**Hand-over note: pallet wrapper, dealer visit**

The customer sells, hires out and services packing machines for small warehouses. Their users wrap pallets where they stand and have no room for a turntable. They want a self-propelled pallet stretch wrapping robot: a battery vehicle that drives round the load and winds film on it. Volume is 150 a year.

**Loads**
- From 700 × 700 mm up, including 1200 × 800 Euro pallets (144 mm high), to 2.0 m high.
- It must follow either the pallet or goods that overhang it, with no rails, wires or markers on the floor.

**Film**
- Rolls 500 mm wide on a 76 mm core, up to 300 mm across and 30 kg.
- Turns overlap by half. The operator sets the film pull without tools, up to 110 N.

**Travel**
- 45 m/min with people about; 80 m/min on long sides inside a fence.
- Dry indoor floors with falls up to 2%.
- 30 Euro pallets a charge, about 12 laps each. Recharge within 10 hours from a 230 V socket.

**Size and handling**
- Passes a 3.2 m door and parks in a 1.8 × 1.4 m bay.
- No more than 600 kg with film. Hire vans are loaded by a truck with 120 × 45 mm tines, 340 mm between centres.
- One person walks it from load to load.

**People**
- At the open-floor speed, nothing hard may reach a person it runs into head-on.
- The film gear must not come down on a foot.
- People step on anything low that sticks out at the side. 80 kg there must not bend it.

**Service**
- The dealer's fitters work on site with hand tools and want standard bearings, chain and switches.

**Design reasoning**

### What the brief turns into

- **Film height.** A 500 mm roll must reach past 2.0 m and down to the pallet. I take 1,750 mm of lift, which puts the film's edges between 52 and 2,302 mm above the floor.
- **Pull at the wheels.** With 520 kg including film, rolling at 3% takes 153 N, a 2% fall 102 N and the film up to 127 N: about 380 N.
- **Energy.** Twelve laps of about 9 m at 50 m/min take 2.2 min. At full rated current (42 A travel, 11 A lift, 2 A controls) that is 2 Ah a pallet, or 60 Ah for 30.
- **Abuse.** 80 kg on whatever reaches out to the load.

### Finding the way round a load

A wheel on an arm rolls along the load and steers the front axle. A spring turns the axle toward the load, and the wheel pushes it straight again. Nothing needs setting for a new load size.

| Choice | Taken | Weighed against | Why it loses |
|---|---|---|---|
| Guidance | Feeler wheel, sprung steering | Motor steering, distance sensors | Sensors must read open pallet sides and clear film; adds a motor and encoder |
| Feeler arm | Swept forward 14° | Swept further | The body cuts the corner; at 17° I estimate it already touches a Euro pallet |
| Lift | Closed chain loop | 20 × 4 screw, 2 m long | 5 m/min needs 1,250 rpm; a 16 mm core whirls near 500 |
| Film pull | Hand-set friction brake | Powered stretch rollers | A motor and its supply on the moving carriage, for a pull a spring can give |
| Collision | Soft hoop with switches | Scanner | Its field would have to be masked against the load at every corner |

The sweep has a price. With the wheels straight, the feeler stands 318 mm ahead of the pivot. On the 45° stop it is 251 mm behind, so a push from the load then holds the steering on the stop. An inductive sensor reads that stop and bars the wrapping cycle there; the operator sets the feeler against the load with the tiller.

The feeler rod slides in its sleeve: 30 mm down, 106 mm up. Raised, the tyre's lower edge is at 154 mm, above a Euro pallet.

### Keeping a tall mast upright

The mast stands over the rear axle, with the carriage behind it. Two 35 kg batteries sit 471 mm ahead of the axle to balance it. Three 10 kg steel plates in the nose stand above the steered wheels, so their whole weight lands there. I estimate the machine tips at 2.95 m/s² sideways; a corner at 50 m/min asks 1.1. Sensors on the steering therefore allow full speed only on long straight sides.

### Forces on each axis

| Axis | Needs | Has |
|---|---|---|
| Travel | 380 N | 60 N m / 0.125 m = 480 N rated; 115 rpm on 250 mm wheels = 90 m/min |
| Lift | 650 N weight + 150 N slider friction greased, 375 N dry (estimates) | 32 N m / 30.5 mm = 1,050 N at 83 mm/s |
| Steering | About 20 N m of tyre scrub (estimate) | Spring: 110 N × 230 mm = 25 N m on the stop; 246 N × 175 mm = 43 N m straight |
| Film brake | 110 N | 482 N spring × 0.35 × 30 mm / 40 mm roller radius = 127 N |

Half-overlap at 80 m/min and 9 m a lap needs about 37 mm/s of lift, so 83 is ample. The worm gear is self-locking, and its motor has a brake as well. One transaxle with a differential drives both rear wheels, so corners need no control of wheel speeds.

The steering turns in two 32006 taper roller bearings. Its 30 mm shaft is bored 16 mm for the tiller and bumper leads.

### Stopping before steel arrives

A polypropylene hoop, 5 × 90 mm, runs ahead of the tiller and can bend back 230 mm before it meets the tiller's foot. From 50 m/min, the trip takes about 30 mm, 50 ms of reaction 42 mm, and braking at an estimated 2.45 m/s² 142 mm: 214 mm. From 90 m/min the sum is about 565 mm, so that speed needs a key position and a fence. Down a 2% fall, braking from 50 m/min drops to about 2.25 m/s² and takes 154 mm, which makes 226 mm in all.

The stop button and both bumper switches act through a safety relay, without the PLC. It drops the contactor, applies the traction brake and disables both motor controllers.

### The arm that gets stepped on

The arm is a 60 × 40 × 3 tube on a 15 mm S355 shoe. With 785 N on the tyre's outer edge, the shoe carries 785 × 768 / 2,795 mm³ = 216 MPa where the tube begins, against a yield of 355. At 10 mm it would carry 485 MPa and yield.

### Making 150 a year

No piece repeats often enough for casting patterns or press tools, so the structure is laser-cut sheet, sawn tube and turned bar.

| Pieces | Material | Process | What it asks of the shape |
|---|---|---|---|
| Deck, skirts, walls, yoke, mast | S235, 3 to 12 mm; bumper plate S355, 8 mm | Laser, fold, weld, powder coat | Bend reliefs; slit kinks in the 5 mm skirts |
| Hood, cabinets, doors, pod | DC01, 1.5 and 2 mm | Laser, fold, powder coat | Open corners |
| Lift rails | S235, 5 mm | Laser, fold, grease | No paint where sliders run |
| Front axle, pivot shaft | S355 | Turned, welded in | Plain round seats |
| Feeler rod, brake and idler shafts | C45 | Turned, zinc plated | Fits masked |
| Tiller, feeler arm | S235 tube | Sawn, welded | Mitres |
| Sliders; core rings | Acetal | Milled; turned | Grease pockets in the sliders |
| Hoop | Polypropylene | Laser, bent hot | One strip |

The transaxle, lift gearmotor, wheels, bearings, 08B chain, batteries, charger and control gear are bought, apart from a small interface board.

### Leads past the moving joints

The mast's loom ends in one plug. An energy chain feeds the carriage, behind a sheet wall that parts it from the lift chain. The nose leads each have a plug in the left cabinet's front wall.

### Assembly and service

The welded chassis comes first, then the complete mast, set on two dowels and held by four M10 screws. Transaxle, steering, carriage, pod, cabinets, batteries, hood, tiller and feeler follow. Eight screws free the hood. The lift chain is tightened by nuts behind a hatch near the mast's top.

### Check against the brief

| Target | Verdict |
|---|---|
| 2.0 m loads | Met: film to 2,302 mm |
| 700 × 700 and Euro loads | To be tested: I estimate 11 and 32 mm between the machine and the load. Play in the arm's screws can use that up, so the arm is pushed rearward as it is tightened |
| Pallet or overhang | Met: tyre's lower edge 18 to 154 mm |
| 30 kg roll, half-overlap | Met with greased sliders: 1,050 N against 800 N. Dry, an estimated 1,025 N leaves almost no margin, so the rails must be kept greased |
| 110 N film pull | To be tested: 127 N if friction is 0.35 |
| 45 and 80 m/min | Speeds met: held to 50 on open floor (to drop to 45, see head-on hit), 90 fenced. At 90 a corner would ask 3.6 m/s² and tip the machine, so how soon it slows as the wheels turn in has to be worked out |
| 2% falls | Met: 480 N against 380 N |
| 30 pallets a charge | Met: 60 of 120 Ah |
| 10 h recharge | Met after 30 pallets: 60 Ah / 15 A = 4 h, which leaves 6 h for the final top-up. From empty, 8 h; final top-up to be tested |
| 3.2 m door | Met: 2,831 mm |
| 1.8 × 1.4 m bay | Met: about 1.61 × 1.23 m, steering on its stop |
| 600 kg | Met: 490 kg, at most 520 with film |
| Fork tines | Fit met: openings 160 × 60, 338 apart. The feeler arm crosses the front tine's way about 120 mm beyond the right side, so tines from the left must stop short of it; balance to be tested |
| One person walks it | To be tested: powered, with buttons on the tiller |
| Head-on hit | Missed on the load side: the feeler arm is bare steel, and reaches past the hoop. Before release, arm and feeler need a soft switch bumper ahead of them, on the safety relay, that gives at least 196 mm after it trips (42 + 154, down a 2% fall), and more if measured braking is weaker; its room at the load's corners and in the bay, and an 80 kg step on it, have to be worked out. At the hoop's middle to be tested: 226 of 230 mm by sum, down a 2% fall. A glancing hit trips later, at about 45 mm, and needs 241 mm, more than the 230 at the middle. The open-floor limit must therefore drop to 45 m/min, which makes 45 + 38 + 125 = 208 mm; the room behind the hoop's corners has to be worked out |
| Feet under the carriage | Missed: its underside has no trip plate. At standstill the last 150 mm go at creep speed with a button held, but that does not cover wrapping. Before release, a trip plate under carriage and roll must stop the lift through the safety relay and give way further than the lift runs on; this costs some of the film's low reach. The lift's run-on, the plate's travel and the way for its switches' leads have to be worked out. There is no fall catch if the chain breaks: before release, the trolley needs one that locks it to the mast, sized for 650 N and the jolt; what trips it and what it grips have to be worked out |
| 80 kg step | Shoe met: 216 of 355 MPa; whole arm to be tested. Not shown for the hoop, which juts out at the side on the steering's stop: its sag and lasting bend have to be worked out |
| Standard spares | Met for bearings, chain and switches. Hand tools must include hook and pin spanners; changing the tightly seated bearings on site is to be tested |

One more weak spot is the bumper plate. The steering's return buffer loads it with about 4.6 kN, and I estimate 241 MPa at its weld toes, slightly above S235's yield. The plate is therefore S355, whose yield lies 47% above that estimate. The joint still needs a repeated-swing test, since stronger steel doesn't make a weld last longer. The model still lacks three things that are needed before release: its arm and feeler have no soft bumper, its carriage no trip plate and its trolley no fall catch.

design.py (build123d, millimetres) builds the pieces and their assembly, and ends with product, the parts list, where each made piece names the folder of its shop programs. Its other words: bodies: what moves as one, the first standing still; joins: how the copies of a body hold; joints: a tree, each at 0 in the pose drawn; stops: copies that meet at the end of a range; couples: gears, screws, belts and cables; rolls: how it runs on the floor; springs: their two ends; cables: drawn only; order: each copy with the way it comes from, and how far; show: about six seconds of the product at work; along: threaded on before the wire is fixed; yearly: how many are made in a year; spec: the ratings, loads, sizes and flows of such a product; drives: what moves each axis; tools: tool points with their payload; tolerances: datums, sizes and fits that matter, by piece. Part 1 of 6:

FILE: design.py
"""Self-propelled pallet stretch wrapping robot with a mechanical film brake.

x runs to the rear, y to the right, z up. Steering pieces are drawn about the pivot with the axle straight,
carriage pieces above the carriage's bottom plate.
"""
import math

from build123d import *


# ---- Chassis
HALF_WIDTH, TAIL_X, KINK_X, NOSE_X = 346, 128, -449, -811
FACET = 16  # the flanks turn in by this ahead of the kink
DECK_TOP, DECK_T = 283, 8  # thickness
DECK_UNDER = DECK_TOP - DECK_T
SKIRT_T, SKIRT_LOW, SKIRT_FRONT_X, SKIRT_TIP_X, NOSE_LOW = 5, 15, -500, -110, 208
SKIRT_SLIT_W, SKIRT_BRIDGES = 5, [(45, 65), (230, 250)]  # the kink is slit but for two bridges; as wide as the laser needs
POCKET_W, POCKET_H, POCKET_T = 160, 60, 5
FRONT_POCKET_X, REAR_POCKET_X = -556, -218
POCKET_FLOOR = DECK_UNDER - POCKET_H
ARCH_R, ARCH_T, ARCH_END = 146, 3, 36  # the arch ends this many degrees above the axle
CHEEK_Y, CHEEK_T, CHEEK_LOW = 230, 10, 20  # the plates that carry the axle
WALL_X, WALL_T = -320, 8  # cross wall
HANGER_LOW, HANGER_HALF = 200, 75
BALLAST_T, BALLAST_COUNT = 20, 3
BALLAST_BOLTS = [(-735, -170), (-735, 170)]

# ---- Rear axle
AXLE_X, WHEEL_D, WHEEL_W, WHEEL_RIM_D = -5, 250, 60, 210
AXLE_Z = WHEEL_D / 2
HUB_Y, HUB_L, SPOKE_TURN = 266, 77, 57
HUB_CAP_D, HUB_CAP_H, HUB_CAP_SCREW_R, HUB_CAP_TURN = 85, 15, 31, 30
HUB_RECESS_D, HUB_RECESS = 40, 11
UNIT_PITCH, UNIT_FLANGE, UNIT_RING = 70, 14, 34.1  # flanged bearing unit UCF205
SHAFT_END, KEY_Y = 341, 305
MOTOR_AHEAD, GEARBOX_HALF, TRACTION_BRAKE_L = 160, 35, 46
RELEASE_L, RELEASE_W, RELEASE_T, RELEASE_REST, RELEASE_SWING = 140, 16, 4, 20, 25  # the brake's hand lever
HAND_HOLE_Y, HAND_HOLE_Z = (75, 205), (150, 250)  # in the rear wall, behind that lever
TRANSAXLE_BOLTS = [(x, y) for x in (-45, 45) for y in (-49, 49)]

# ---- Steering
PIVOT_X, STEER, STEER_AWAY = -690, 45, 30  # drawn on the stop toward the load, 3 degrees before the tiller would meet the nose
FRONT_D, FRONT_W, FRONT_RIM_D, FRONT_Y, FRONT_HUB = 200, 50, 178, 80, 56
FRONT_Z = FRONT_D / 2
AXLE_CAP_D, AXLE_CAP_HOLE_R = 52, 17
YOKE_HALF, YOKE_CHEEK_T, YOKE_LOW, YOKE_TOP, YOKE_T, YOKE_REAR, YOKE_TAIL = 39, 6, 62, 185, 10, 80, 135
PIVOT_LOW, PIVOT_SEAT, PIVOT_BORE, PIVOT_THREAD, AXLE_THREAD = 194, 20, 16, 17, 20
PIVOT_D, PIVOT_BEARING_D, PIVOT_BEARING_W, PIVOT_CUP_W, PIVOT_PILOT = 30, 55, 17, 13, 62  # taper roller bearing 32006
PIVOT_SCREWS = [(x, y) for x in (-24, 24) for y in (-33, 33)]
PIVOT_L = DECK_TOP - PIVOT_LOW
STOP_R, STOP_D, STOP_TOP, BUFFER_Z, BUFFER_H, STOP_TAB_T = 85, 25, 258, 238, 25, 12
STRIKER_R, STRIKER_W, STRIKER_LEG, STRIKER_H, STRIKER_T = 305, 70, 45, 70, 6
RETURN_BUFFER_D, RETURN_BUFFER_H, RETURN_BUFFER_Z = 75, 50, 176  # 380 N/mm: it ends a swing from straight ahead before the tiller meets the nose
CORNER_RS, SENSOR_L, SENSOR_GAP = (68, 98), 50, 2
STOP_SENSOR_Y, STOP_SENSOR_GAP = 14, 2.5  # the striker's rear leg covers the stop sensor over the last degree before the stop toward the load
VANE_T, VANE_RS, VANE_ANGLE = 4, (55, 110), 15  # it covers the outer corner sensor only so many degrees to each side of straight ahead
WING_R, WING_ANGLE = 75, 33  # its wing covers the inner one up to so many degrees toward the load
STOP_TAB_OUT, STOP_TAB_IN = 25, 15  # from the buffer's stud; the wing passes on the inner side
SPRING_POST_AT, SPRING_POST_H, SPRING_ANCHOR = (130, 190), 52, (-425, -312)  # 25 N m on the stop, 43 with the wheels straight
SPRING_D, SPRING_WIRE, SPRING_LOOP_D, SPRING_CONE_L, SPRING_NECK_D = 40, 4, 28, 10, 12  # its loops pass over the posts' heads

# ---- Bumper
BUMPER_HALF, BUMPER_T, BUMPER_LOW, BUMPER_TOP, BUMPER_PLATE_T = 320, 5, 20, 135, 8  # the plate's thickness
PRONG_X, PRONG_TIP, PRONG_ROOT = 40, 12, 36  # the plate's two prongs are welded along the yoke's cheeks, behind the wheels
TANG_FRONT, TANG_REAR, BUMPER_KINK, BUMPER_R = 57, 147, 28, 340
HOOP_FRONT, HOOP_END, HOOP_LOW, HOOP_H, HOOP_T = -512, 142, 33, 90, 5
HOOP_HOLES = [(x, z) for x in (68, 132) for z in (48, 108)]
TANG_R, KINK_SLIT_W, KINK_SLIT = 12, 8, (45, 112)
HOOP_IN, HOOP_CLAMP_T = BUMPER_HALF - BUMPER_T - HOOP_T, 6
SWITCH_X, SWITCH_Y, SWITCH_ARM_T, SWITCH_ARM_HALF = -80, 270, 6, 24  # where the plunger stands
SWITCH_ARM_ROOT, SWITCH_ARM_TAB = (76, 124), (86, 114)
SWITCH_REACH, SWITCH_SIDE, SWITCH_L, SWITCH_ROLLER = 56, 40, 115, 12  # EN 50041 with a side roller plunger
SWITCH_SCREWS = [(x, y) for x in (28, 88) for y in (-15, 15)]  # EN 50041, 30 x 60
CAM_T, CAM_L, CAM_FLANK, CAM_LIFT, CAM_PLAY = 10, 40, 30, 4.5, 0.2  # the contacts part at 2 mm, are forced open by 3.5 and bottom at 6
CAM_TAIL = [(20, -12, 15), (40, -30, 30), (95, -38, 6), (95, -60, 6), (35, -62, 40), (-20, -15, 15)]  # under the roller to the end of a hit
BUMPER_CLIP = (127, 222)

# ---- Tiller
TILLER_X, TILLER_DEEP, TILLER_WIDE, TILLER_WALL = -252, 40, 80, 2
TILLER_LOW, KNEE_Z, TILLER_LEAN, NECK_L, TILLER_FOLD = 170, 658, 30, 435, 45
FOOT_T, FOOT_LOW, FOOT_TOP = 5, 53, 269
FOOT_HALF = TILLER_WIDE / 2 + FOOT_T
TILLER_PIN, TILLER_PIN_D, BUSH_FLANGE, PIN_PLAY = (-197, 83), 16, 1.5, 0.5
FOLD_BAR, FOLD_BAR_D = (-237, 135), 12
RETURN_SPRINGS, RETURN_SPAN, RETURN_Y = [((-201, 134), 0), ((-201, 109), 15)], 140, 60  # eye on the foot, and slope
RETURN_D, RETURN_WIRE, RETURN_LOOP_D, RETURN_CONE_L, RETURN_STEM = 18, 2.8, 14.5, 6, 3.5  # the loops' stems keep the coils off the bolts' heads
TILLER_BUFFER_D, TILLER_BUFFER_H, TILLER_BUFFER_STUD, TILLER_BUFFER_Z = 50, 20, 28, 178  # it catches the tiller that is let go
TILLER_PAD_T, TILLER_GIVE, BUFFER_SEAT_T = 5, 7, 8  # the pad meets the yoke's cheeks once the buffer has given so far
TILLER_PAD_X = TILLER_X + TILLER_DEEP / 2 + TILLER_PAD_T
BUFFER_SEAT_X = TILLER_PAD_X + TILLER_BUFFER_H
TUBE_R = 5  # corners of the hollow sections
GRIP_D, GRIP_WALL, GRIP_R, GRIP_PATH = 20, 2, 45, [(40, 200), (125, 200), (165, 415), (40, 415)]
TILLER_BUTTON_Y, HEAD_SCREW_DROP = 17, 16

# ---- Feeler
ARM_X, ARM_SWEEP, ARM_H, ARM_W, ARM_WALL = -150, 14, 40, 60, 3
ARM_ROOT, ARM_BEND, ARM_END, FEELER_REACH = 55, 400, 745, 693
ARM_RISE, ARM_SLOPE = 105, 35
ARM_Z = YOKE_TOP - ARM_H / 2
ARM_CREST = ARM_BEND + ARM_RISE / math.tan(math.radians(ARM_SLOPE))
ARM_BOLTS, SHOE_T = [(-28, -14), (28, -14), (0, 20)], 15
FEELER_D, FEELER_W, FEELER_HUB, FEELER_LOW = 260, 85, 75, 53  # pneumatic wheel 3.00-4
ROD_D, ROD_FIT, ROD_LOW, ROD_TOP, ROD_DROP = 25, 24.95, 46, 346, 30
SLEEVE_D, SLEEVE_LOW, SLEEVE_L, KNOB_HOLE = 42, 235, 60, 14
CLIP_T, CLIP_SLOT, CLIP_GROOVE = 1.2, 1.3, 23.9  # circlip DIN 471, 25
ROD_CLIPS = [FEELER_LOW - CLIP_T, FEELER_LOW + FEELER_HUB, SLEEVE_LOW + SLEEVE_L + ROD_DROP]

# ---- Hood and cabinets
SHEET_T, BODY_TOP, HOOD_LOW, HOOD_END = 2, 681, 284, -268
HOOD_PROFILE = [(NOSE_X, HOOD_LOW), (NOSE_X, 381), (-712, 554), (KINK_X, BODY_TOP), (HOOD_END, BODY_TOP)]
HAND_SLOT, HAND_SLOT_L, HAND_SLOT_H = (-521, 545), 80, 24
HOOD_SCREW_Z, HOOD_SIDE_SCREW_X, HOOD_FACET_SCREW_X, TAB_T = 304, -360, -612, 6
RECESS_HALF, RECESS_FLOOR, RECESS_SCREW, RECESS_FLOOR_SCREW_X = 140, 632, (-301, 650), -285
TONGUE_Y, TONGUE_W, TONGUE_L = 100, 20, 8  # they locate the recess in the hood
CABINET_X, CABINET_DEEP = -266, 190
WINDOW_X, WINDOW_Z = -75, 631
BULKHEAD_EAR_X, BULKHEAD_EAR_TOP, BULKHEAD_EAR_SCREW = (-253, -186), 663, (-214, 655)
CABINET_SCREWS = [(x, y) for x in (-230, 95) for y in (180, 300)]
BULKHEAD_T, BULKHEAD_SCREWS = 3, [(-285, -100), (-285, 100)]
DOOR_T, DOOR_DEEP, DOOR_LOW, LOCK_X, LOCK_GRIP, KEEPER_T = 1.5, 15, 289, -209, 20, 3
DOOR_X, DOOR_Z = (CABINET_X + TAIL_X) / 2, (DOOR_LOW + BODY_TOP) / 2
HINGE_D, HINGE_L, HINGE_SPREAD, HINGE_PLAY = 10, 30, 130, 0.5
HINGE_X, HINGE_Y = TAIL_X + HINGE_D / 2, HALF_WIDTH - DOOR_DEEP - 0.5

# ---- Mast and lift
MAST_FRONT, MAST_REAR, MAST_HALF, MAST_CHAMFER, MAST_T, MAST_TOP = -120, 125, 122.5, 20, 3, 2570
MAST_FOOT_T, MAST_FOOT_FRONT = 12, -170
MAST_LOW = DECK_TOP + MAST_FOOT_T
MAST_IN = MAST_HALF - MAST_T
MAST_BOLTS, MAST_DOWELS, DOWEL_D, DOWEL_L = [(-150, -90), (-150, 90), (95, -65), (95, 65)], [(-150, 0), (20, -85)], 16, 30
RAIL_X, RAIL_W, RAIL_H, RAIL_T, RAIL_TOP = 92, 60, 30, 5, 2560
RAIL_SCREWS = [(RAIL_X + x, z) for x in (-15, 15) for z in (330, 1020, 1780, 2540)]
CAP_T, CAP_SCREW_Z, CAP_SIDE_SCREWS, CAP_FRONT_SCREWS, CAP_LOW_SCREW = 6, 2540, (-55, 40), (-52, 52), (-17, 2522)
CLIP_SCREWS = [(-81, 1030), (52, 1030), (-37, 1707), (-42, 2118), (-16, 2148)]
CLIP_D, LOOM_CLIP_D, CLIP_REACH, CLIP_BAND, CLIP_FOOT = 5, 13, 9, 2, 2.4  # P-clips
HATCH_Z, HATCH_W, HATCH_H, HATCH_SCREWS = 2393, 146, 210, [(-45, 95), (45, -95)]
BACK_COVER_SLOT, BACK_COVER_Y, BACK_COVER_SCREWS = 5, 102, (360, 1060, 1820, 2500)
CABLE_BRACKET, CABLE_BRACKET_ZS = [(-90, -70), (-15, -70), (-15, -MAST_IN), (20, -MAST_IN)], (900, 1470, 2230)
GUIDE_Y, GUIDE_LOW, GUIDE_TOP = -29, 400, 2290  # the wall between the lift chain and the energy chain
LOOP_D, LOOP_Y, LOOP_FIXED_Z, LOOP_MOVING_Z, LOOP_LOW, LOOP_END_L, LOOP_TAB_T = 12, -42, 1365, 450, 1207, 20, 3  # energy chain
LAMP_AT, LAMP_D, LAMP_SCREW_R, EYE_AT = (70, 58), 65, 24, (-20, -50)
LAMP_FOOT, LAMP_BALL, LAMP_TIERS = 8, 43, (78, 135, 195, 261)
LIFT_DOWN, LIFT_UP = 1560, 190
CHAIN_PITCH, CHAIN_ROLLER, CHAIN_H, CHAIN_LINKS, TEETH = 12.7, 8.51, 11.8, 328, 15  # roller chain 08B-1
CHAIN_R = CHAIN_PITCH / 2 / math.sin(math.pi / TEETH)
CHAIN_SPAN = (CHAIN_LINKS - TEETH) / 2 * CHAIN_PITCH
TROLLEY_T, TROLLEY_HALF, TROLLEY_LOW, TROLLEY_TOP, LIFT_BUFFER, POST_THREAD = 10, 110, 285, 700, 30, 22
TROLLEY_X = RAIL_X - TROLLEY_T / 2
LUG_T, LUG_ROLLERS, CLAMP_T, CLAMP_OFF, LUG_SCREWS = 6, 5, 10, 32, [(y, z) for y in (-16, 16) for z in (-17, 17)]
CHAIN_OFF, DRIVE_Z = 25.8, 372  # the rear run's pins lie so far ahead of the trolley
CHAIN_X = TROLLEY_X - CHAIN_OFF - CHAIN_R
IDLER_Z = DRIVE_Z + CHAIN_SPAN
TENSIONER_T, TENSIONER_RISE, TENSIONER_Y, TENSIONER_PITCH = 8, 80, 22, 50  # nuts behind the hatch draw it up by 28 mm, over two pitches
GEARBOX_FEET, GEARBOX_FOOT_T, GEARMOTOR_TOP = [(x, y) for x in (-88, 41) for y in (26, 74)], 10, 280
SLIDER_H, SLIDER_R, SLIDER_PLAY, SLIDER_FLOOR, SLIDER_SCREW_Y, SLIDER_ZS = 60, 6, 0.3, 104, 95, (325, 660)
RAIL_PLAY, RAIL_END_PLAY, SLIDER_WEAR = 0.4, 1, 3  # a side; the screws' heads lie so deep
GREASE_D, GREASE_DEEP, GREASE_Z = 8, 2, 19  # pockets in the sliders, which run in unpainted, greased rails
SLIDER_HALF, SLIDER_TIP = RAIL_W / 2 - RAIL_T - RAIL_PLAY, MAST_IN - RAIL_T - RAIL_END_PLAY - SLIDER_SCREW_Y
FIN_T, FIN_LOW, FIN_H, CARRIAGE_LUG_T, CARRIAGE_LUG_X = 6, 310, 210, 10, 130
CARRIAGE_BOLTS = [(147, FIN_LOW + FIN_H / 2 + z) for z in (-80, 0, 80)]
END_SENSOR_Y, END_SENSOR_ZS = -60, (345, 2470)

# ---- Film carriage
CARRIAGE_Z, CARRIAGE_PLATE_T, CARRIAGE_H = 1600, 8, 639
CARRIAGE_FRONT, CARRIAGE_REAR, CARRIAGE_LEFT, CARRIAGE_RIGHT = 168, 355, -100, 120
BACK_T, HOUSING_T, HOUSING_H, HOUSING_SEAM, HOUSING_SCREW = 4, 3, 49, 216, (226, 600)
HOUSING_UNDER = CARRIAGE_H - HOUSING_T
ROLL_AT, ROLL_D, ROLL_H, ROLL_LOW, CORE_BORE, CORE_D = (318, -252), 300, 500, 12, 76, 90
ROLLER_LOW, END_PLAY, IDLER_D, IDLER_L, IDLERS = 8, 0.2, 40, 587, [(255, -35), (325, -15), (328, 90)]
BRAKE_AT, BRAKE_D, BRAKE_TUBE_D, BRAKE_L, PLUG_FLANGE = (245, 55), 80, 70, 567, 4  # the film wraps it by 214 degrees
BRAKE_FACE = ROLLER_LOW + BRAKE_L
LINING_T, PRESSURE_T, BRAKE_SPRING_L, BRAKE_PITCH, BRAKE_TRAVEL = 3, 5, 39, 1.5, 9
BRAKE_NUT_Z = BRAKE_FACE + LINING_T + PRESSURE_T + BRAKE_SPRING_L
BRAKE_NUT_L, BRAKE_NUT_FLANGE = 80, 11
SPINDLE_LOW, LOWER_RING_Z, LOWER_RING_H, UPPER_RING_Z, UPPER_RING_H, RING_SCREW_IN, RING_PILOT = 3, 7, 58, 360, 50, 8, 2.2
SPINDLE_BORE, SPINDLE_TUBE_D, SPINDLE_TUBE_BORE, SPINDLE_SEAT = 20.3, 40, 34, 36
SPINDLE_TUBE_L, DRAG_Z = UPPER_RING_Z - LOWER_RING_Z - LOWER_RING_H, UPPER_RING_Z + UPPER_RING_H
DRAG_D, DRAG_T, DRAG_SPRING_L, DRAG_PIN_D, DRAG_PIN_L, DRAG_PIN_Z = 60, 6, 26, 5, 32, DRAG_Z + LINING_T + 1.5
SPINDLE_TOP = DRAG_Z + LINING_T + DRAG_T + DRAG_SPRING_L
SPINDLE_L = SPINDLE_TOP - SPINDLE_LOW
BRAKE_SPRING, DRAG_SPRING = (30, 4, 4, 43), (27, 3, 4, 39)  # outside, wire, active coils and free length
IDLER_THREAD, BRAKE_THREAD, NUT_THREAD, KNOB_THREAD = 16, 16, 28, 23  # tapped depths
PLUNGER_D, PLUNGER_L, PLUNGER_Z, PLUNGER_FACE, PLUNGER_COUNT = 10, 16, 28, 37.3, 4  # they grip the core
PHOTOCELL_X = 285

# ---- Control pod
POD_X, POD_Z, POD_DEEP = (MAST_FRONT + MAST_CHAMFER + MAST_REAR) / 2, 1192, 78
POD_HALF = [(36, 0), (119, 146), (119, 415), (99, 435)]
POD_POST_D, POD_POST_THREAD = 10, 10
POD_POSTS = [(-98, 417), (98, 417), (-108, 162), (108, 162), (0, 11)]
POD_SCREWS, POD_CABLE = [(x, y) for x in (-40, 40) for y in (130, 390)], (-70, 240)
SCREEN_Y, GAUGE_Y, BUTTON_Y, BUTTON_PITCH, BUZZER_Y, STOP_BUTTON_Y = 284, 386, 162, 58, 107, 50
SCREEN_CUT, GAUGE_CUT, BUTTON_HOLE = (192, 138), (36, 18), 22.5  # 7 inch panel; IEC 60947-5-1, 22 mm

# ---- Batteries and control gear
BATTERY, BATTERY_X, BATTERY_ROD_Y, STRAP_T = (175, 410, 225), -476, 228, 3
PANEL_T, PANEL_OFF, PANEL_X, PANEL_Z = 5, 12, (-240, 112), (320, 590)
PANEL_SCREWS = [(x, z) for x in (-228, 100) for z in (330, 578)]
DIN_X, DIN_Z, DIN_L, DIN_SCREW = -64, 525, 340, 160
TRACTION_AT, CONTACTOR_AT, LIFT_DRIVER_AT, BOARD_AT = (-165, 400), (-65, 400), (2, 400), (76, 400)
TRACTION_SIZE, CONTACTOR_SIZE, LIFT_DRIVER_SIZE = (120, 96, 45), (50, 60, 60), (66, 90, 35)
BOARD_W, BOARD_H, BOARD_T, BOARD_OFF = 60, 100, 1.6, 9
BOARD_HOLES, BOARD_PLUGS = [(x, y) for x in (-25, 25) for y in (-45, 45)], (-13, 7)
CHARGER_AT, CHARGER_SIZE, ISOLATOR_AT, ISOLATOR_SIZE = (-5, 240), (170, 130, 75), (-165, 240), (55, 70, 60)
INLET_AT, INLET_PITCH, BOOT_END = (240, 420), 40, 40  # IEC 60320 C14
EARTH_STUDS, DOOR_STUD, TOOTHED_T, CHARGER_GLAND = [(240, 490), (240, 560)], (60, 560), 0.7, (45, 0, 15)
CABLE_HOLE, BATTERY_CABLE, MOTOR_CABLE, CROSSING = 30, (240, 545), (-95, -195), (-243, 608)
CABINET_CLIP_Y, NOSE_CLIP, WALL_CLIP = 205, (-540, -245), (-150, 187)
MAST_CABLE, MAST_SOCKET, MAST_SOCKET_IN, MAST_PLUG_L = (-68, WINDOW_Z), 40, 14, 62
NOSE_SOCKETS, NOSE_SOCKET, NOSE_SOCKET_IN, NOSE_PLUG_L = [(-290, z) for z in (360, 400, 440, 480)], 10, 12, 39  # M8, IEC 61076-2-104
PHOTOCELL_Z, PHOTOCELL_CABLE_Z, BUSH_HOLE = CARRIAGE_H - 26, 527, 11

UP, DOWN, REAR, FRONT, RIGHT, LEFT = (0, 0, 1), (0, 0, -1), (1, 0, 0), (-1, 0, 0), (0, 1, 0), (0, -1, 0)
SIDES = (-1, 1)
SEAT = 0.01  # an outer ring's seat is N7: this much under its radius
FOLD_PLAY = 0.5  # a side, where one folded and coated piece goes into another
CLEAR = {3: 3.4, 4: 4.5, 5: 5.5, 6: 6.6, 8: 9, 10: 11, 12: 13.5, 16: 17.5}  # clearance holes, ISO 273
WIDE = {4: 5.5, 5: 6.5, 6: 7.5}  # where long or welded pieces meet


# ---- Features

def sin(angle):
    return math.sin(math.radians(angle))


def cos(angle):
    return math.cos(math.radians(angle))


def tan(angle):
    return math.tan(math.radians(angle))


def level(z):
    return Plane.XY.offset(z)


def side(y):
    """Sketch x and z; the normal points left."""
    return Plane.XZ.offset(-y)


def across(x):
    """Sketch y and z; the normal points to the rear."""
    return Plane.YZ.offset(x)


def at(point, way=UP, x=None):
    return Plane(point, x_dir=x, z_dir=way).location


def rect(x0, x1, y0, y1, r=0):
    return [(x0, y0, r), (x1, y0, r), (x1, y1, r), (x0, y1, r)]


def centred(w, h, r=0, on=(0, 0)):
    return rect(on[0] - w / 2, on[0] + w / 2, on[1] - h / 2, on[1] + h / 2, r)


def both_sides(half):
    """An outline that is symmetric about x, from its half."""
    return [*half, *[(x, -y, *r) for x, y, *r in reversed(half) if y]]


def circle_of(r, count, start=0):
    return [(r * cos(start + k * 360 / count), r * sin(start + k * 360 / count)) for k in range(count)]


def outline(plane, points):
    """A closed sketch; a third number rounds that corner."""
    with BuildSketch(plane) as sketch:
        Polygon(*[p[:2] for p in points], align=None)
        for x, y, *r in points:
            if r and r[0]:
                fillet(sketch.vertices().sort_by_distance((x, y, 0))[0], r[0])
    return sketch.sketch


def pad(plane, points, height, mode=Mode.ADD):
    extrude(outline(plane, points), amount=height, dir=plane.z_dir, mode=mode)


def cut(plane, points, depth):
    pad(plane, points, depth, Mode.SUBTRACT)


def bosses(plane, centres, d, height, mode=Mode.ADD):
    with BuildSketch(plane) as sketch:
        with Locations(*centres):
            Circle(d / 2)
    extrude(sketch.sketch, amount=height, dir=plane.z_dir, mode=mode)


def holes(plane, centres, d, depth):
    bosses(plane, centres, d, depth, Mode.SUBTRACT)


def slot(plane, centre, length, width, depth, turn=0, mode=Mode.SUBTRACT):
    with BuildSketch(plane) as sketch:
        with Locations(centre):
            SlotOverall(length, width, rotation=turn)
    extrude(sketch.sketch, amount=depth, dir=plane.z_dir, mode=mode)


def turned(profile, on=Location(), mode=Mode.ADD):
    """Revolves (radius, z) points about the z of a place."""
    revolve(outline(Plane(on * Plane.XZ.location), profile), Axis(on.position, Plane(on).z_dir), mode=mode)


def sunk_holes(plane, centres, thread, depth, below=0):
    """Countersunk for ISO 10642, down from the plane, with the head so far below it."""
    r, head = CLEAR[thread] / 2, 1.12 * thread + below
    for centre in centres:
        turned([(0, 0), (head, 0), (r, r - head), (r, -depth), (0, -depth)], plane.location * Pos(*centre), Mode.SUBTRACT)


def blind_hole(on, d, depth, pitch):
    """A thread down from a place, over its deeper tap drill."""
    core, floor = (d - pitch) / 2, -depth - 3 * pitch
    turned([(0, 0), (d / 2, 0), (d / 2, -depth), (core, -depth), (core, floor), (0, floor - 0.6 * core)], on, Mode.SUBTRACT)


def bend_r(t):
    return t if t < 6 else t + 2


def inset(path, t):
    """The path moved to its left by t."""
    ways = [(Vector(*b[:2]) - Vector(*a[:2])).normalized() for a, b in zip(path, path[1:])]
    lefts = [Vector(-w.Y, w.X) for w in ways]
    shifts = [(m + n) * (t / (1 + m.dot(n))) for m, n in zip(lefts[:1] + lefts, lefts + lefts[-1:])]
    return [(p[0] + s.X, p[1] + s.Y) for p, s in zip(path, shifts)]


def strip(plane, path, t, length):
    """Folded sheet that lies to the left of the path; a third number is that bend's inside radius."""
    near, far = [p[:2] for p in path], inset(path, t)
    for k, (a, b, c) in enumerate(zip(path, path[1:], path[2:]), 1):
        r = b[2] if len(b) > 2 else bend_r(t)
        left = (b[0] - a[0]) * (c[1] - b[1]) > (b[1] - a[1]) * (c[0] - b[0])
        near[k], far[k] = (*near[k], r + t * left), (*far[k], r + t * (not left))
    pad(plane, near + far[::-1], length)


def kink_slit(x, y, angle, width, t):
    """A slit along the kink at x, y of a wall that comes along x and turns left by the angle."""
    path = [(x - width / 2, y), (x, y), (x + width / 2 * cos(angle), y + width / 2 * sin(angle))]
    return inset(path, -1) + inset(path, t + 1)[::-1]


def fold(plane, a, b, angle, t):
    """Bends the wall on the plane up at its edge a to b (the wall lies to the left), and gives the next wall's plane."""
    a, b, normal = plane.from_local_coords(a), plane.from_local_coords(b), plane.z_dir
    axis = Axis(a + normal * (t + bend_r(t)), a - b)
    revolve(Face(Wire.make_polygon([a, b, b + normal * t, a + normal * t])), axis, angle)
    swing = Axis((0, 0, 0), a - b)
    return Plane(axis.position + ((a + b) / 2 - axis.position).rotate(swing, angle), x_dir=a - b, z_dir=normal.rotate(swing, angle))


def tray(plane, w, h, t, deep, front=True):
    """A folded box, w by h and deep outside; the walls along x close the corners."""
    edge = t + bend_r(t)
    x0, x, y = -w / 2 + edge * front, w / 2 - edge, h / 2 - edge
    pad(plane, rect(x0, x, -y, y), t)
    pad(fold(plane, (x0, -y), (x, -y), 90, t), rect(-(x - x0) / 2 - edge, (x - x0) / 2 + edge * front, 0, deep - edge), t)
    pad(fold(plane, (x, y), (x0, y), 90, t), rect(-(x - x0) / 2 - edge * front, (x - x0) / 2 + edge, 0, deep - edge), t)
    for a, b in [((x, -y), (x, y)), ((x0, y), (x0, -y))][:1 + front]:
        pad(fold(plane, a, b, 90, t), rect(-h / 2 + t + 0.5, h / 2 - t - 0.5, 0, deep - edge), t)


def box_tube(w, h, wall, length, start=0, end=0):
    """A sawn hollow section along z, with its ends mitred across w."""
    pad(level(-w), centred(w, h, TUBE_R), length + 2 * w)
    cut(level(-w), centred(w - 2 * wall, h - 2 * wall, TUBE_R - wall), length + 2 * w)
    pad(side(h), [(-w, -w * tan(start)), (w, w * tan(start)), (w, length + w * tan(end)), (-w, length - w * tan(end))], 2 * h, Mode.INTERSECT)


def ring(d, bore, z0, z1):
    turned([(bore / 2, z0), (d / 2, z0), (d / 2, z1), (bore / 2, z1)])


def mirrored(part, about=Plane.XZ):
    with BuildPart() as other:
        mirror(part, about)
    return other.part


def half_width(x, inside=0):
    """Half the body's width at x on the front flanks, or that far inside them."""
    return HALF_WIDTH - inside / cos(FACET) - (KINK_X - x) * tan(FACET)


def on_facet(x):
    return (x - KINK_X) / cos(FACET)


def ears(centre, size):
    """The two fixing holes of a piece of control gear."""
    return [(centre[0], centre[1] + s * (size[1] / 2 + 7)) for s in SIDES]


# ---- Places that follow from the sizes
FACET_PLANE = Plane((KINK_X, -HALF_WIDTH, 0), x_dir=(cos(FACET), -sin(FACET), 0), z_dir=(-sin(FACET), -cos(FACET), 0))
ORIGIN = [(0, 0)]
HOOD_SLOPE = (BODY_TOP - HOOD_PROFILE[2][1]) / (KINK_X - HOOD_PROFILE[2][0])
RECESS_X = KINK_X - (BODY_TOP - RECESS_FLOOR - 1) / HOOD_SLOPE
BUFFER_POST_Z = CARRIAGE_Z + LIFT_UP + TROLLEY_TOP + LIFT_BUFFER
RETURN_ANCHORS = [(x + RETURN_SPAN * cos(slope), z - RETURN_SPAN * sin(slope)) for (x, z), slope in RETURN_SPRINGS]
BUMPER_PATH = both_sides([(TANG_FRONT, -BUMPER_HALF), (TANG_REAR, -BUMPER_HALF), (TANG_REAR + BUMPER_HALF / tan(BUMPER_KINK), 0, BUMPER_R)])
CAM_Z = HOOP_LOW + SWITCH_ARM_T
SWITCH_Z = CAM_Z + CAM_T - CAM_LIFT + SWITCH_REACH
CAM_GROOVE = CAM_LIFT + CAM_PLAY + SWITCH_ROLLER / 2 * (1 / cos(CAM_FLANK) - 1)
CORNERS = [(PIVOT_X - r, 0) for r in CORNER_RS]
CROSSING_SCREW_Z, BRAKE_CLIP = CROSSING[1] - LOOM_CLIP_D / 2 - CLIP_REACH, (MOTOR_CABLE[0] - CLIP_D / 2 - CLIP_REACH, -60)
GREASE_POCKETS = [at((x, y, s * GREASE_Z), out) for s in SIDES for x, y, out in (
    (-SLIDER_HALF, 2, FRONT), (SLIDER_HALF, 2, REAR), (0, SLIDER_TIP, RIGHT))]
TENSIONER_SCREWS = [(CHAIN_X + s * TENSIONER_PITCH / 2, 0) for s in SIDES]
GEARBOX_SCREWS = [(CHAIN_X + x, y) for x, y in GEARBOX_FEET]
LUG_Z = IDLER_Z - 23 * CHAIN_PITCH - CARRIAGE_Z  # on a roller of the rear run
GUIDE_X, LOOP_SCREW = CABLE_BRACKET[1][0] + SHEET_T, LOOP_END_L + 8
PLUNGERS = [at((x, y, PLUNGER_Z), (x, y, 0)) for x, y in circle_of(PLUNGER_FACE, PLUNGER_COUNT)]
LAMP_SCREWS = [(LAMP_AT[0] + x, LAMP_AT[1] + y) for x, y in circle_of(LAMP_SCREW_R, 3)]
BATTERY_HOLES = [(s * BATTERY_CABLE[0], BATTERY_CABLE[1]) for s in SIDES]
OPERATORS = [(-BUTTON_PITCH, BUTTON_Y), (0, BUTTON_Y), (BUTTON_PITCH, BUTTON_Y), (0, BUZZER_Y), (0, STOP_BUTTON_Y)]
GEAR_SCREWS = ears(TRACTION_AT, TRACTION_SIZE) + ears(CONTACTOR_AT, CONTACTOR_SIZE) + ears(LIFT_DRIVER_AT, LIFT_DRIVER_SIZE)
DIN_SCREWS = [(DIN_X + s * DIN_SCREW, DIN_Z) for s in SIDES]
BOARD_POSTS = [(BOARD_AT[0] + x, BOARD_AT[1] + y) for x, y in BOARD_HOLES]
INLET_SCREWS = [(INLET_AT[0] + s * INLET_PITCH / 2, INLET_AT[1]) for s in SIDES]


# ---- Chassis

def make_deck():
    front = NOSE_X + SKIRT_T
    with BuildPart() as deck:
        pad(Plane.XY,
            both_sides([(front, half_width(front, SKIRT_T)), (KINK_X + SKIRT_T * tan(FACET / 2), HALF_WIDTH - SKIRT_T, SKIRT_T),
                        (TAIL_X, HALF_WIDTH - SKIRT_T)]),
            DECK_T)
        holes(Plane.XY, [(PIVOT_X, 0)], PIVOT_PILOT + 0.5, DECK_T)
        sunk_holes(level(DECK_T), [(PIVOT_X + x, y) for x, y in PIVOT_SCREWS], 6, DECK_T)
        holes(Plane.XY, MAST_BOLTS, 10, DECK_T)
        holes(Plane.XY, MAST_DOWELS, DOWEL_D, DECK_T)
        holes(Plane.XY, [(RAIL_X, 0)], 20, DECK_T)  # clears the buffer's stud
        holes(Plane.XY, CORNERS, 12, DECK_T)
        holes(Plane.XY, BALLAST_BOLTS + [(BATTERY_X, s * BATTERY_ROD_Y) for s in SIDES], 8, DECK_T)
        holes(Plane.XY, [(x, s * y) for x, y in CABINET_SCREWS for s in SIDES] + BULKHEAD_SCREWS, 6, DECK_T)
        holes(Plane.XY, ears(CHARGER_AT, CHARGER_SIZE) + ears(ISOLATOR_AT, ISOLATOR_SIZE) + [NOSE_CLIP, BRAKE_CLIP], 5, DECK_T)
        holes(Plane.XY, [MOTOR_CABLE], CABLE_HOLE, DECK_T)
    return deck.part


def make_left_skirt():
    front, outside, facet = NOSE_X + SKIRT_T, side(-HALF_WIDTH), FACET_PLANE
    nose, toe = on_facet(NOSE_X), on_facet(SKIRT_FRONT_X)
    slit, ends = kink_slit(-KINK_X, -HALF_WIDTH, FACET, SKIRT_SLIT_W, SKIRT_T), [SKIRT_LOW, *SKIRT_BRIDGES[0], *SKIRT_BRIDGES[1], DECK_TOP]
    with BuildPart() as skirt:
        strip(level(SKIRT_LOW), [(front, -half_width(front)), (KINK_X, -HALF_WIDTH), (TAIL_X, -HALF_WIDTH)], SKIRT_T, DECK_TOP - SKIRT_LOW)
        cut(facet.offset(1), [(nose, 0), (toe + 20, 0), (toe + 20, SKIRT_LOW), (toe, SKIRT_LOW, 8), (toe, NOSE_LOW), (nose, NOSE_LOW)], -SKIRT_T - 2)
        cut(facet, rect(on_facet(FRONT_POCKET_X - POCKET_W / 2), on_facet(FRONT_POCKET_X + POCKET_W / 2), POCKET_FLOOR, DECK_UNDER, 3), -SKIRT_T)
        cut(outside, rect(REAR_POCKET_X - POCKET_W / 2, REAR_POCKET_X + POCKET_W / 2, POCKET_FLOOR, DECK_UNDER, 3), -SKIRT_T)
        holes(outside, [(AXLE_X, AXLE_Z)], 2 * ARCH_R, -SKIRT_T)
        cut(outside, rect(SKIRT_TIP_X, TAIL_X, 0, AXLE_Z + ARCH_R * sin(ARCH_END)), -SKIRT_T)
        for low, high in zip(ends[::2], ends[1::2]):
            cut(level(low), [(-x, y) for x, y in slit], high - low)
    return skirt.part


def make_right_skirt():
    return mirrored(make_left_skirt())


def make_nose_plate():
    with BuildPart() as nose:
        pad(Plane.XY, centred(2 * half_width(NOSE_X + SKIRT_T), DECK_TOP - NOSE_LOW), SKIRT_T)
    return nose.part


def make_front_pocket():
    flat, edge = POCKET_W / 2 - POCKET_T, 2 * POCKET_T
    short, long = half_width(FRONT_POCKET_X - flat - edge, SKIRT_T), half_width(FRONT_POCKET_X + flat, SKIRT_T)
    with BuildPart() as pocket:
        pad(Plane.XY, both_sides([(-flat, short), (flat, long)]), POCKET_T)
        for x, y in ((-flat, -short), (flat, long)):
            pad(fold(Plane.XY, (x, -y), (x, y), 90, POCKET_T), rect(-y, y, 0, POCKET_H - POCKET_T), POCKET_T)
    return pocket.part


def make_rear_pocket():
    x, h = POCKET_W / 2 + POCKET_T, POCKET_H + POCKET_T
    with BuildPart() as pocket:
        strip(side(HALF_WIDTH - SKIRT_T), [(-x, h), (-x, 0), (x, 0), (x, h)], POCKET_T, 2 * (HALF_WIDTH - SKIRT_T))
    return pocket.part


def make_axle_cheek():
    front, rear, top = WALL_X + WALL_T - AXLE_X, TAIL_X - WALL_T - AXLE_X, DECK_UNDER - AXLE_Z
    notch_x, notch_z, low = REAR_POCKET_X + POCKET_W / 2 + POCKET_T + 0.5 - AXLE_X, POCKET_FLOOR - POCKET_T - AXLE_Z, CHEEK_LOW - AXLE_Z
    with BuildPart() as cheek:
        pad(Plane.XY, [(front, low), (60, low, 20), (rear, -20), (rear, top), (notch_x, top), (notch_x, notch_z, 5), (front, notch_z)], CHEEK_T)
        slot(Plane.XY, (0, -80), 200, 40, CHEEK_T, 90)  # the half shaft comes up this slot
        holes(Plane.XY, circle_of(UNIT_PITCH / 2 / cos(45), 4, 45), 10, CHEEK_T)
    return cheek.part


def make_cross_wall():
    with BuildPart() as wall:
        pad(Plane.XY, rect(SKIRT_T - HALF_WIDTH, HALF_WIDTH - SKIRT_T, CHEEK_LOW - DECK_UNDER, 0), WALL_T)
        holes(Plane.XY, [(STOP_SENSOR_Y, RETURN_BUFFER_Z - DECK_UNDER)], 12, WALL_T)  # M12 x 1
        holes(Plane.XY, [(WALL_CLIP[0], WALL_CLIP[1] - DECK_UNDER)], 5, WALL_T)
    return wall.part


def make_rear_wall():
    with BuildPart() as wall:
        pad(Plane.XY, both_sides([(0, CHEEK_Y + 30), (DECK_UNDER - AXLE_Z + 30, CHEEK_Y + 30, 10)]), WALL_T)
        cut(Plane.XY, rect(*[DECK_UNDER - z for z in reversed(HAND_HOLE_Z)], *HAND_HOLE_Y, 20), WALL_T)
    return wall.part


def make_arch_band():
    reach = 2 * ARCH_R
    with BuildPart() as band:
        ring(2 * (ARCH_R + ARCH_T), 2 * ARCH_R, 0, HALF_WIDTH - SKIRT_T - CHEEK_Y)
        pad(Plane.XY, [(0, 0), (reach * cos(ARCH_END), reach * sin(ARCH_END)), (-reach, reach), (-reach, 0)], HALF_WIDTH, Mode.INTERSECT)
    return band.part


def make_axle_hanger():
    x, h = HANGER_HALF, DECK_UNDER - HANGER_LOW
    with BuildPart() as hanger:
        strip(side(65), [(-x, h), (-x, 0), (x, 0), (x, h)], WALL_T, 130)
        holes(Plane.XY, TRANSAXLE_BOLTS, 8, WALL_T)
    return hanger.part


def make_hood_tab():
    with BuildPart() as tab:
        pad(Plane.XY, [(-20, DECK_TOP - HOOD_SCREW_Z), (20, DECK_TOP - HOOD_SCREW_Z), (20, 14, 8), (-20, 14, 8)], TAB_T)
        holes(Plane.XY, ORIGIN, 6, TAB_T)
    return tab.part


def make_stop_tab():
    low = BUFFER_Z - 16 - DECK_UNDER
    with BuildPart() as tab:
        pad(Plane.XY, [(-STOP_TAB_OUT, 0), (-STOP_TAB_OUT, low, 8), (STOP_TAB_IN, low, 8), (STOP_TAB_IN, 0)], STOP_TAB_T)
        holes(Plane.XY, [(0, BUFFER_Z - DECK_UNDER)], 6, STOP_TAB_T)
    return tab.part


def make_buffer_bracket():
    wall, deck, edge = WALL_X - PIVOT_X - STRIKER_R, DECK_UNDER - RETURN_BUFFER_Z, RETURN_BUFFER_D / 2 + 1
    with BuildPart() as bracket:
        pad(Plane.XY, [(wall, deck), (-edge, deck), (-edge, -edge, 30), (wall, -edge)], STOP_TAB_T)
        holes(Plane.XY, ORIGIN, 12, STOP_TAB_T)
    return bracket.part


def make_spring_lug():
    wall = SKIRT_T - HALF_WIDTH - SPRING_ANCHOR[1]
    with BuildPart() as lug:
        pad(Plane.XY, [(-20, wall), (40, wall), (18, 18, 12), (-20, 18, 12)], WALL_T)
        holes(Plane.XY, ORIGIN, 12.5, WALL_T)
    return lug.part


def make_ballast_plate():
    front, rear = NOSE_X + 12, BATTERY_X - BATTERY[0] - 10
    with BuildPart() as plate:
        pad(Plane.XY, both_sides([(front, half_width(front, 14), 10), (rear, half_width(rear, 14), 10)]), BALLAST_T)
        slot(Plane.XY, (PIVOT_X + 30, 0), 130, 70, BALLAST_T)  # round the pivot's nut
        holes(Plane.XY, BALLAST_BOLTS, 10, BALLAST_T)
        slot(Plane.XY, (front, 0), 2 * (CORNERS[0][0] + 11 - front), 24, BALLAST_T)  # round the corner sensors
    return plate.part

def make_hub_cap():
    r, recess = HUB_CAP_D / 2, HUB_RECESS_D / 2
    with BuildPart() as cap:
        turned([(recess + 0.5, 0), (r - 0.5, 0), (r, 0.5), (r, HUB_CAP_H - 1.5), (r - 1.5, HUB_CAP_H), (0, HUB_CAP_H), (0, HUB_RECESS),
                (recess, HUB_RECESS), (recess, 0.5)])
        sunk_holes(level(HUB_CAP_H), circle_of(HUB_CAP_SCREW_R, 4, HUB_CAP_TURN), 5, HUB_CAP_H)
    return cap.part


# ---- Steering

def make_pivot_housing():
    under, top, seat, bore, pilot = PIVOT_L - DECK_T, PIVOT_L, PIVOT_SEAT, PIVOT_BEARING_D / 2 - SEAT, PIVOT_PILOT / 2
    with BuildPart() as housing:
        turned([(bore + 0.5, 0), (32, 0), (33, 1), (33, under - 14), (47, under - 14), (47, under), (pilot, under), (pilot, top - 1), (pilot - 1, top),
                (bore + 0.5, top), (bore, top - 0.5), (bore, top - seat), (24.5, top - seat), (24.5, seat), (bore, seat), (bore, 0.5)])  # seats for 32006
        holes(level(under), PIVOT_SCREWS, 6, -14)
    return housing.part


def make_pivot_shaft():
    r, bore, collar = PIVOT_D / 2, PIVOT_BORE / 2, PIVOT_BEARING_D / 2 - 0.5  # the collar closes the housing and keeps its grease in
    shoulder, top = PIVOT_LOW + PIVOT_SEAT - PIVOT_BEARING_W - YOKE_TOP, DECK_TOP + 14 - YOKE_TOP
    with BuildPart() as shaft:
        turned([(bore, -YOKE_T), (r - 0.5, -YOKE_T), (r, 0.5 - YOKE_T), (r, 0), (collar, 0), (collar, shoulder - 1), (r + 3.5, shoulder - 1),
                (r + 3.5, shoulder), (r, shoulder, 0.8), (r, top - 1.2), (r - 1.2, top), (bore, top)])  # M30 x 1.5 at the top; the cables rise through the bore
    return shaft.part


def make_yoke_top():
    with BuildPart() as top:
        pad(Plane.XY, both_sides([(BUFFER_SEAT_X + BUFFER_SEAT_T, YOKE_HALF, 5), (YOKE_REAR, YOKE_HALF)]), YOKE_T)
        slot(Plane.XY, (BUFFER_SEAT_X, 0), 2 * (TILLER_BUFFER_STUD + 5), 12, YOKE_T)  # round the tiller buffer's stud
        holes(Plane.XY, ORIGIN, PIVOT_D + 0.4, YOKE_T)
        holes(Plane.XY, [(ARM_X + x * cos(ARM_SWEEP) - y * sin(ARM_SWEEP), x * sin(ARM_SWEEP) + y * cos(ARM_SWEEP)) for x, y in ARM_BOLTS], CLEAR[8], YOKE_T)
    return top.part


def make_yoke_cheek():
    (x, z), top, nose = TILLER_PIN, YOKE_TOP - YOKE_T, TILLER_PAD_X + TILLER_GIVE
    rest = z + (FOLD_BAR[0] - x) * sin(TILLER_FOLD) + (FOLD_BAR[1] - z) * cos(TILLER_FOLD) - FOLD_BAR_D / 2  # the folded tiller's bar lands here
    with BuildPart() as cheek:
        pad(Plane.XY,
            [(nose, top), (nose, z + 26, 10), (x - 50, rest, 10), (x - 70, rest), (x - 70, z - 10), (x - 58, YOKE_LOW),
             (YOKE_TAIL - 50, YOKE_LOW, 20), (YOKE_TAIL, BUMPER_TOP - 25), (YOKE_TAIL, BUMPER_TOP + 8), (YOKE_REAR, top)],
            YOKE_CHEEK_T)
        holes(Plane.XY, [(0, FRONT_Z)], 28.4, YOKE_CHEEK_T)
        holes(Plane.XY, [TILLER_PIN], TILLER_PIN_D + 0.3, YOKE_CHEEK_T)
        holes(Plane.XY, RETURN_ANCHORS, 8, YOKE_CHEEK_T)
    return cheek.part


def make_buffer_seat():
    """It stands between the cheeks and bears on the yoke top's edge; above them it narrows, to clear the arm's shoe."""
    r, half, shoulder = TILLER_BUFFER_D / 2, YOKE_HALF - YOKE_CHEEK_T, YOKE_TOP - YOKE_T - TILLER_BUFFER_Z
    with BuildPart() as seat:
        pad(Plane.XY, [(-half, -r), (half, -r), (half, shoulder), (13, r, 15), (-13, r, 15), (-half, shoulder)], BUFFER_SEAT_T)
        holes(Plane.XY, ORIGIN, 10, BUFFER_SEAT_T)
    return seat.part


def make_front_axle():
    end = FRONT_Y + FRONT_HUB - 0.5
    with BuildPart() as axle:
        turned([(0, -end), *both_sides([(9.2, -end), (10, 0.8 - end), (10, -FRONT_Y), (14, -FRONT_Y)]), (0, end)])  # journals for 6204
        for s in SIDES:
            blind_hole(at((0, 0, s * end), (0, 0, s)), 10, AXLE_THREAD, 1.5)
    return axle.part


def make_axle_cap():
    r = AXLE_CAP_D / 2
    with BuildPart() as cap:
        turned([(0, -16), (4, -16), (5, -15), (5, -3), (3.8, -3), (3.8, 0), (14, 0), (14, 2), (r, 2), (r, 9), (r - 1, 10), (0, 10)])  # M10
        holes(level(2), circle_of(AXLE_CAP_HOLE_R + 2, 4), 5.5, 8)  # for a pin spanner
    return cap.part


def make_stop_post():
    with BuildPart() as post:
        bosses(Plane.XY, ORIGIN, STOP_D, STOP_TOP - YOKE_TOP)
    return post.part


def make_steering_vane():
    blade = both_sides([(-r, r * tan(VANE_ANGLE), 4) for r in VANE_RS])[:3]
    wing = [(-r * cos(angle), -r * sin(angle), 2) for r, angle in ((WING_R, VANE_ANGLE), (WING_R, WING_ANGLE), (VANE_RS[0], WING_ANGLE))]
    with BuildPart() as vane:
        pad(Plane.XY, blade + wing, VANE_T)
        bosses(Plane.XY, ORIGIN, 2 * VANE_RS[1] - 1, VANE_T, Mode.INTERSECT)
        holes(Plane.XY, [(-STOP_R, 0)], STOP_D + 0.2, VANE_T)
    return vane.part


def make_striker():
    x = STRIKER_W / 2
    with BuildPart() as striker:
        strip(Plane.XY, [(-x, STRIKER_LEG), (-x, 0), (x, 0), (x, STRIKER_LEG)], STRIKER_T, STRIKER_H)
    return striker.part


def make_spring_post():
    h, neck = SPRING_POST_H, SPRING_NECK_D / 2
    with BuildPart() as post:
        turned([(0, -6), (5.5, -6), (6, -5.5), (6, 0), (9, 0), (9, h - 3), (neck, h - 3), (neck, h + 3), (9, h + 3), (9, h + 7), (8, h + 8), (0, h + 8)])
    return post.part


def make_bumper_band():
    slit, (low, high) = kink_slit(TANG_REAR, -BUMPER_HALF, BUMPER_KINK, KINK_SLIT_W, BUMPER_T), KINK_SLIT
    with BuildPart() as band:
        strip(level(BUMPER_LOW), BUMPER_PATH, BUMPER_T, BUMPER_TOP - BUMPER_LOW)
        pad(side(BUMPER_HALF), [(TANG_FRONT, BUMPER_LOW, TANG_R), (2 * BUMPER_R, BUMPER_LOW), (2 * BUMPER_R, BUMPER_TOP), (TANG_FRONT, BUMPER_TOP)],
            2 * BUMPER_HALF, Mode.INTERSECT)
        for s in SIDES:
            holes(side(s * BUMPER_HALF), HOOP_HOLES, CLEAR[6], s * BUMPER_T)
            cut(level(low), [(x, s * y) for x, y in slit], high - low)
    return band.part


def make_bumper_plate():
    (x0, y0), (x1, y1), (apex, _) = inset(BUMPER_PATH, BUMPER_T)[:3]
    front = FRONT_D / 2 + 12
    with BuildPart() as plate:
        pad(Plane.XY,
            both_sides([(YOKE_TAIL, -YOKE_HALF), (PRONG_X, -YOKE_HALF), (PRONG_X, -YOKE_HALF - PRONG_TIP, 5), (front, -YOKE_HALF - PRONG_ROOT, 30),
                        (front, -215, 30), (x0, -278, 8), (x0, y0), (x1, y1, BUMPER_T), (apex, 0, BUMPER_R)]),
            BUMPER_PLATE_T)
        cut(Plane.XY, both_sides([(225, 165, 15), (280, 125, 20), (315, 0, 150)]), BUMPER_PLATE_T)
        holes(Plane.XY, [SPRING_POST_AT], 12.5, BUMPER_PLATE_T)
        holes(Plane.XY, both_sides([BUMPER_CLIP]), WIDE[5], BUMPER_PLATE_T)
    return plate.part


def make_bumper_hoop():
    r = BUMPER_HALF - BUMPER_T
    with BuildPart() as hoop:
        slot(level(HOOP_LOW), (0, 0), -2 * HOOP_FRONT, 2 * r, HOOP_H, mode=Mode.ADD)
        slot(level(HOOP_LOW), (0, 0), -2 * (HOOP_FRONT + HOOP_T), 2 * (r - HOOP_T), HOOP_H)
        cut(level(HOOP_LOW), rect(HOOP_END, -HOOP_FRONT + 1, -BUMPER_HALF, BUMPER_HALF), HOOP_H)
        holes(side(r), HOOP_HOLES, CLEAR[6], 2 * r)
    return hoop.part


def make_hoop_clamp():
    front, rear = SWITCH_ARM_TAB[0] - 0.2, SWITCH_ARM_TAB[1] + 0.2
    with BuildPart() as clamp:
        pad(Plane.XY, rect(TANG_FRONT, HOOP_END, HOOP_LOW + 2, HOOP_LOW + HOOP_H - 2, 5), HOOP_CLAMP_T)
        holes(Plane.XY, HOOP_HOLES, 6, HOOP_CLAMP_T)
        for low, high in ((HOOP_LOW, CAM_Z), (SWITCH_Z, SWITCH_Z + SWITCH_ARM_T + 0.3)):
            cut(Plane.XY, rect(front, rear, low, high), HOOP_CLAMP_T)  # they space the switch arms
    return clamp.part


def make_switch_arm():
    """The switch hangs from the upper of two arms; the cam lies on the lower, and so can't give way to the plunger."""
    (front, rear), (tab_front, tab_rear), root, tip = SWITCH_ARM_ROOT, SWITCH_ARM_TAB, HOOP_IN - HOOP_CLAMP_T, SWITCH_X - 17
    stop, inner = SWITCH_Y + SWITCH_ARM_HALF, SWITCH_Y - SWITCH_ARM_HALF  # the hoop lands on this edge before it can reach the switch
    with BuildPart() as arm:
        pad(Plane.XY,
            [(rear, root), (tab_rear, root), (tab_rear, HOOP_IN - 1), (tab_front, HOOP_IN - 1), (tab_front, root), (front, root), (front - 12, stop, 10),
             (tip, stop, 10), (tip, inner, 10), (rear, inner, 10)],
            SWITCH_ARM_T)
        holes(Plane.XY, [(SWITCH_X + x, SWITCH_Y + y) for x, y in SWITCH_SCREWS], WIDE[5], SWITCH_ARM_T)  # wide, to centre the roller in its groove
    return arm.part


def make_right_switch_cam():
    """The upright plunger rests in a groove and climbs onto the flat top, by the same lift however the hoop's leg shifts or turns."""
    root, half = HOOP_IN - SWITCH_Y, CAM_GROOVE / tan(CAM_FLANK)
    with BuildPart() as cam:
        pad(Plane.XY, [(-CAM_L / 2, root), (CAM_L / 2, root), *CAM_TAIL], CAM_T)
        cut(across(-CAM_L), [(-half, CAM_T), (0, CAM_T - CAM_GROOVE), (half, CAM_T)], 2 * CAM_L)
    return cam.part


def make_left_switch_cam():
    return mirrored(make_right_switch_cam())


# ---- Tiller

def make_tiller_foot():
    web, rear, (x, z) = TILLER_X - TILLER_DEEP / 2 - FOOT_T, TILLER_X + TILLER_DEEP / 2, TILLER_PIN
    root, heel, tip = web + 2 * FOOT_T, z + 10, x + 17  # the ears are short enough to pass the punch
    with BuildPart() as foot:
        strip(level(FOOT_LOW), [(tip, FOOT_HALF), (web, FOOT_HALF), (web, -FOOT_HALF), (tip, -FOOT_HALF)], FOOT_T, FOOT_TOP - FOOT_LOW)
        pad(side(FOOT_HALF),
            [(web, FOOT_TOP), (web, heel), (root + 1, heel), (root + 8, FOOT_LOW, 30), (tip, FOOT_LOW, 22), (tip, z + 20, 14), (x + 10, z + 34, 14),
             (x + 10, z + 72, 15), (rear, z + 92, 15), (rear, FOOT_TOP, 5)],
            2 * FOOT_HALF, Mode.INTERSECT)
        holes(side(FOOT_HALF), [TILLER_PIN], 20, 2 * FOOT_HALF)
        holes(side(FOOT_HALF), [eye for eye, _ in RETURN_SPRINGS], 8, 2 * FOOT_HALF)
    return foot.part


def make_fold_bar():
    with BuildPart() as bar:
        bosses(Plane.XY, ORIGIN, FOLD_BAR_D, TILLER_WIDE)
    return bar.part


def make_tiller_pad():
    """It leads the buffer's force past the leg's thin wall into the foot; its welds keep off the face that meets the cheeks."""
    with BuildPart() as plate:
        pad(Plane.XY, centred(TILLER_WIDE, TILLER_BUFFER_D, 2), TILLER_PAD_T)
    return plate.part


def make_tiller_leg():
    with BuildPart() as leg:
        box_tube(TILLER_DEEP, TILLER_WIDE, TILLER_WALL, KNEE_Z - TILLER_LOW, end=-TILLER_LEAN / 2)
    return leg.part


def make_tiller_neck():
    with BuildPart() as neck:
        box_tube(TILLER_DEEP, TILLER_WIDE, TILLER_WALL, NECK_L, start=TILLER_LEAN / 2)
        holes(across(-TILLER_DEEP / 2), [(0, NECK_L - HEAD_SCREW_DROP)], CLEAR[4], TILLER_DEEP)
    return neck.part


def make_tiller_grip():
    with BuildPart() as grip:
        with BuildLine() as path:
            FilletPolyline(*GRIP_PATH, radius=GRIP_R)
        with BuildSketch(Plane(path.line @ 0, z_dir=path.line % 0)):
            Circle(GRIP_D / 2)
            Circle(GRIP_D / 2 - GRIP_WALL, mode=Mode.SUBTRACT)
        sweep()
    return grip.part


def make_button_plate():
    x, y = TILLER_DEEP / 2 - TILLER_WALL - FOLD_PLAY, TILLER_WIDE / 2 - TILLER_WALL - 3
    with BuildPart() as plate:
        strip(side(y), [(x, -24), (x, 0), (-x, 0), (-x, -24)], SHEET_T, 2 * y)
        holes(Plane.XY, [(0, s * TILLER_BUTTON_Y) for s in SIDES], 16.2, -SHEET_T)
        holes(across(-x), [(0, -HEAD_SCREW_DROP)], CLEAR[4], 2 * x)
    return plate.part


def make_tiller_pin():
    r, groove, end = TILLER_PIN_D / 2, FOOT_HALF + BUSH_FLANGE + PIN_PLAY, FOOT_HALF + 6
    with BuildPart() as pin:
        half = [(r - 0.5, -end), (r, 0.5 - end), (r, -groove - 1.1), (7.6, -groove - 1.1), (7.6, -groove), (r, -groove)]  # circlips DIN 471, 16
        turned([(0, -end), *both_sides(half), (0, end)])
    return pin.part


def make_tiller_bush():
    r = TILLER_PIN_D / 2 + 0.05  # D10 on the bright bar
    with BuildPart() as bush:
        turned([(r, -FOOT_T - 0.4), (9.6, -FOOT_T - 0.4), (10.03, 0.4 - FOOT_T), (10.03, 0), (13, 0), (13, BUSH_FLANGE), (r, BUSH_FLANGE)])
    return bush.part


# ---- Feeler

def make_arm_shoe():
    with BuildPart() as shoe:
        pad(Plane.XY, [(-40, -26, 8), (40, -26, 8), (40, 40), (20, 150, 8), (-20, 150, 8), (-40, 40)], SHOE_T)
        holes(Plane.XY, ARM_BOLTS, 8, SHOE_T)
    return shoe.part


def make_arm_root():
    with BuildPart() as root:
        box_tube(ARM_H, ARM_W, ARM_WALL, ARM_BEND - ARM_ROOT, end=-ARM_SLOPE / 2)
    return root.part


def make_arm_ramp():
    with BuildPart() as ramp:
        box_tube(ARM_H, ARM_W, ARM_WALL, ARM_RISE / sin(ARM_SLOPE), ARM_SLOPE / 2, ARM_SLOPE / 2)
    return ramp.part


def make_arm_head():
    rod = [(0, FEELER_REACH - ARM_CREST)]
    with BuildPart() as head:
        box_tube(ARM_H, ARM_W, ARM_WALL, ARM_END - ARM_CREST, start=-ARM_SLOPE / 2)
        holes(across(-ARM_H / 2), rod, SLEEVE_D, ARM_H)
        holes(side(ARM_W / 2), rod, KNOB_HOLE, ARM_WALL)
    return head.part


def make_arm_cap():
    with BuildPart() as cap:
        pad(Plane.XY, centred(ARM_H - 1, ARM_W - 1, 4.5), ARM_WALL)
    return cap.part
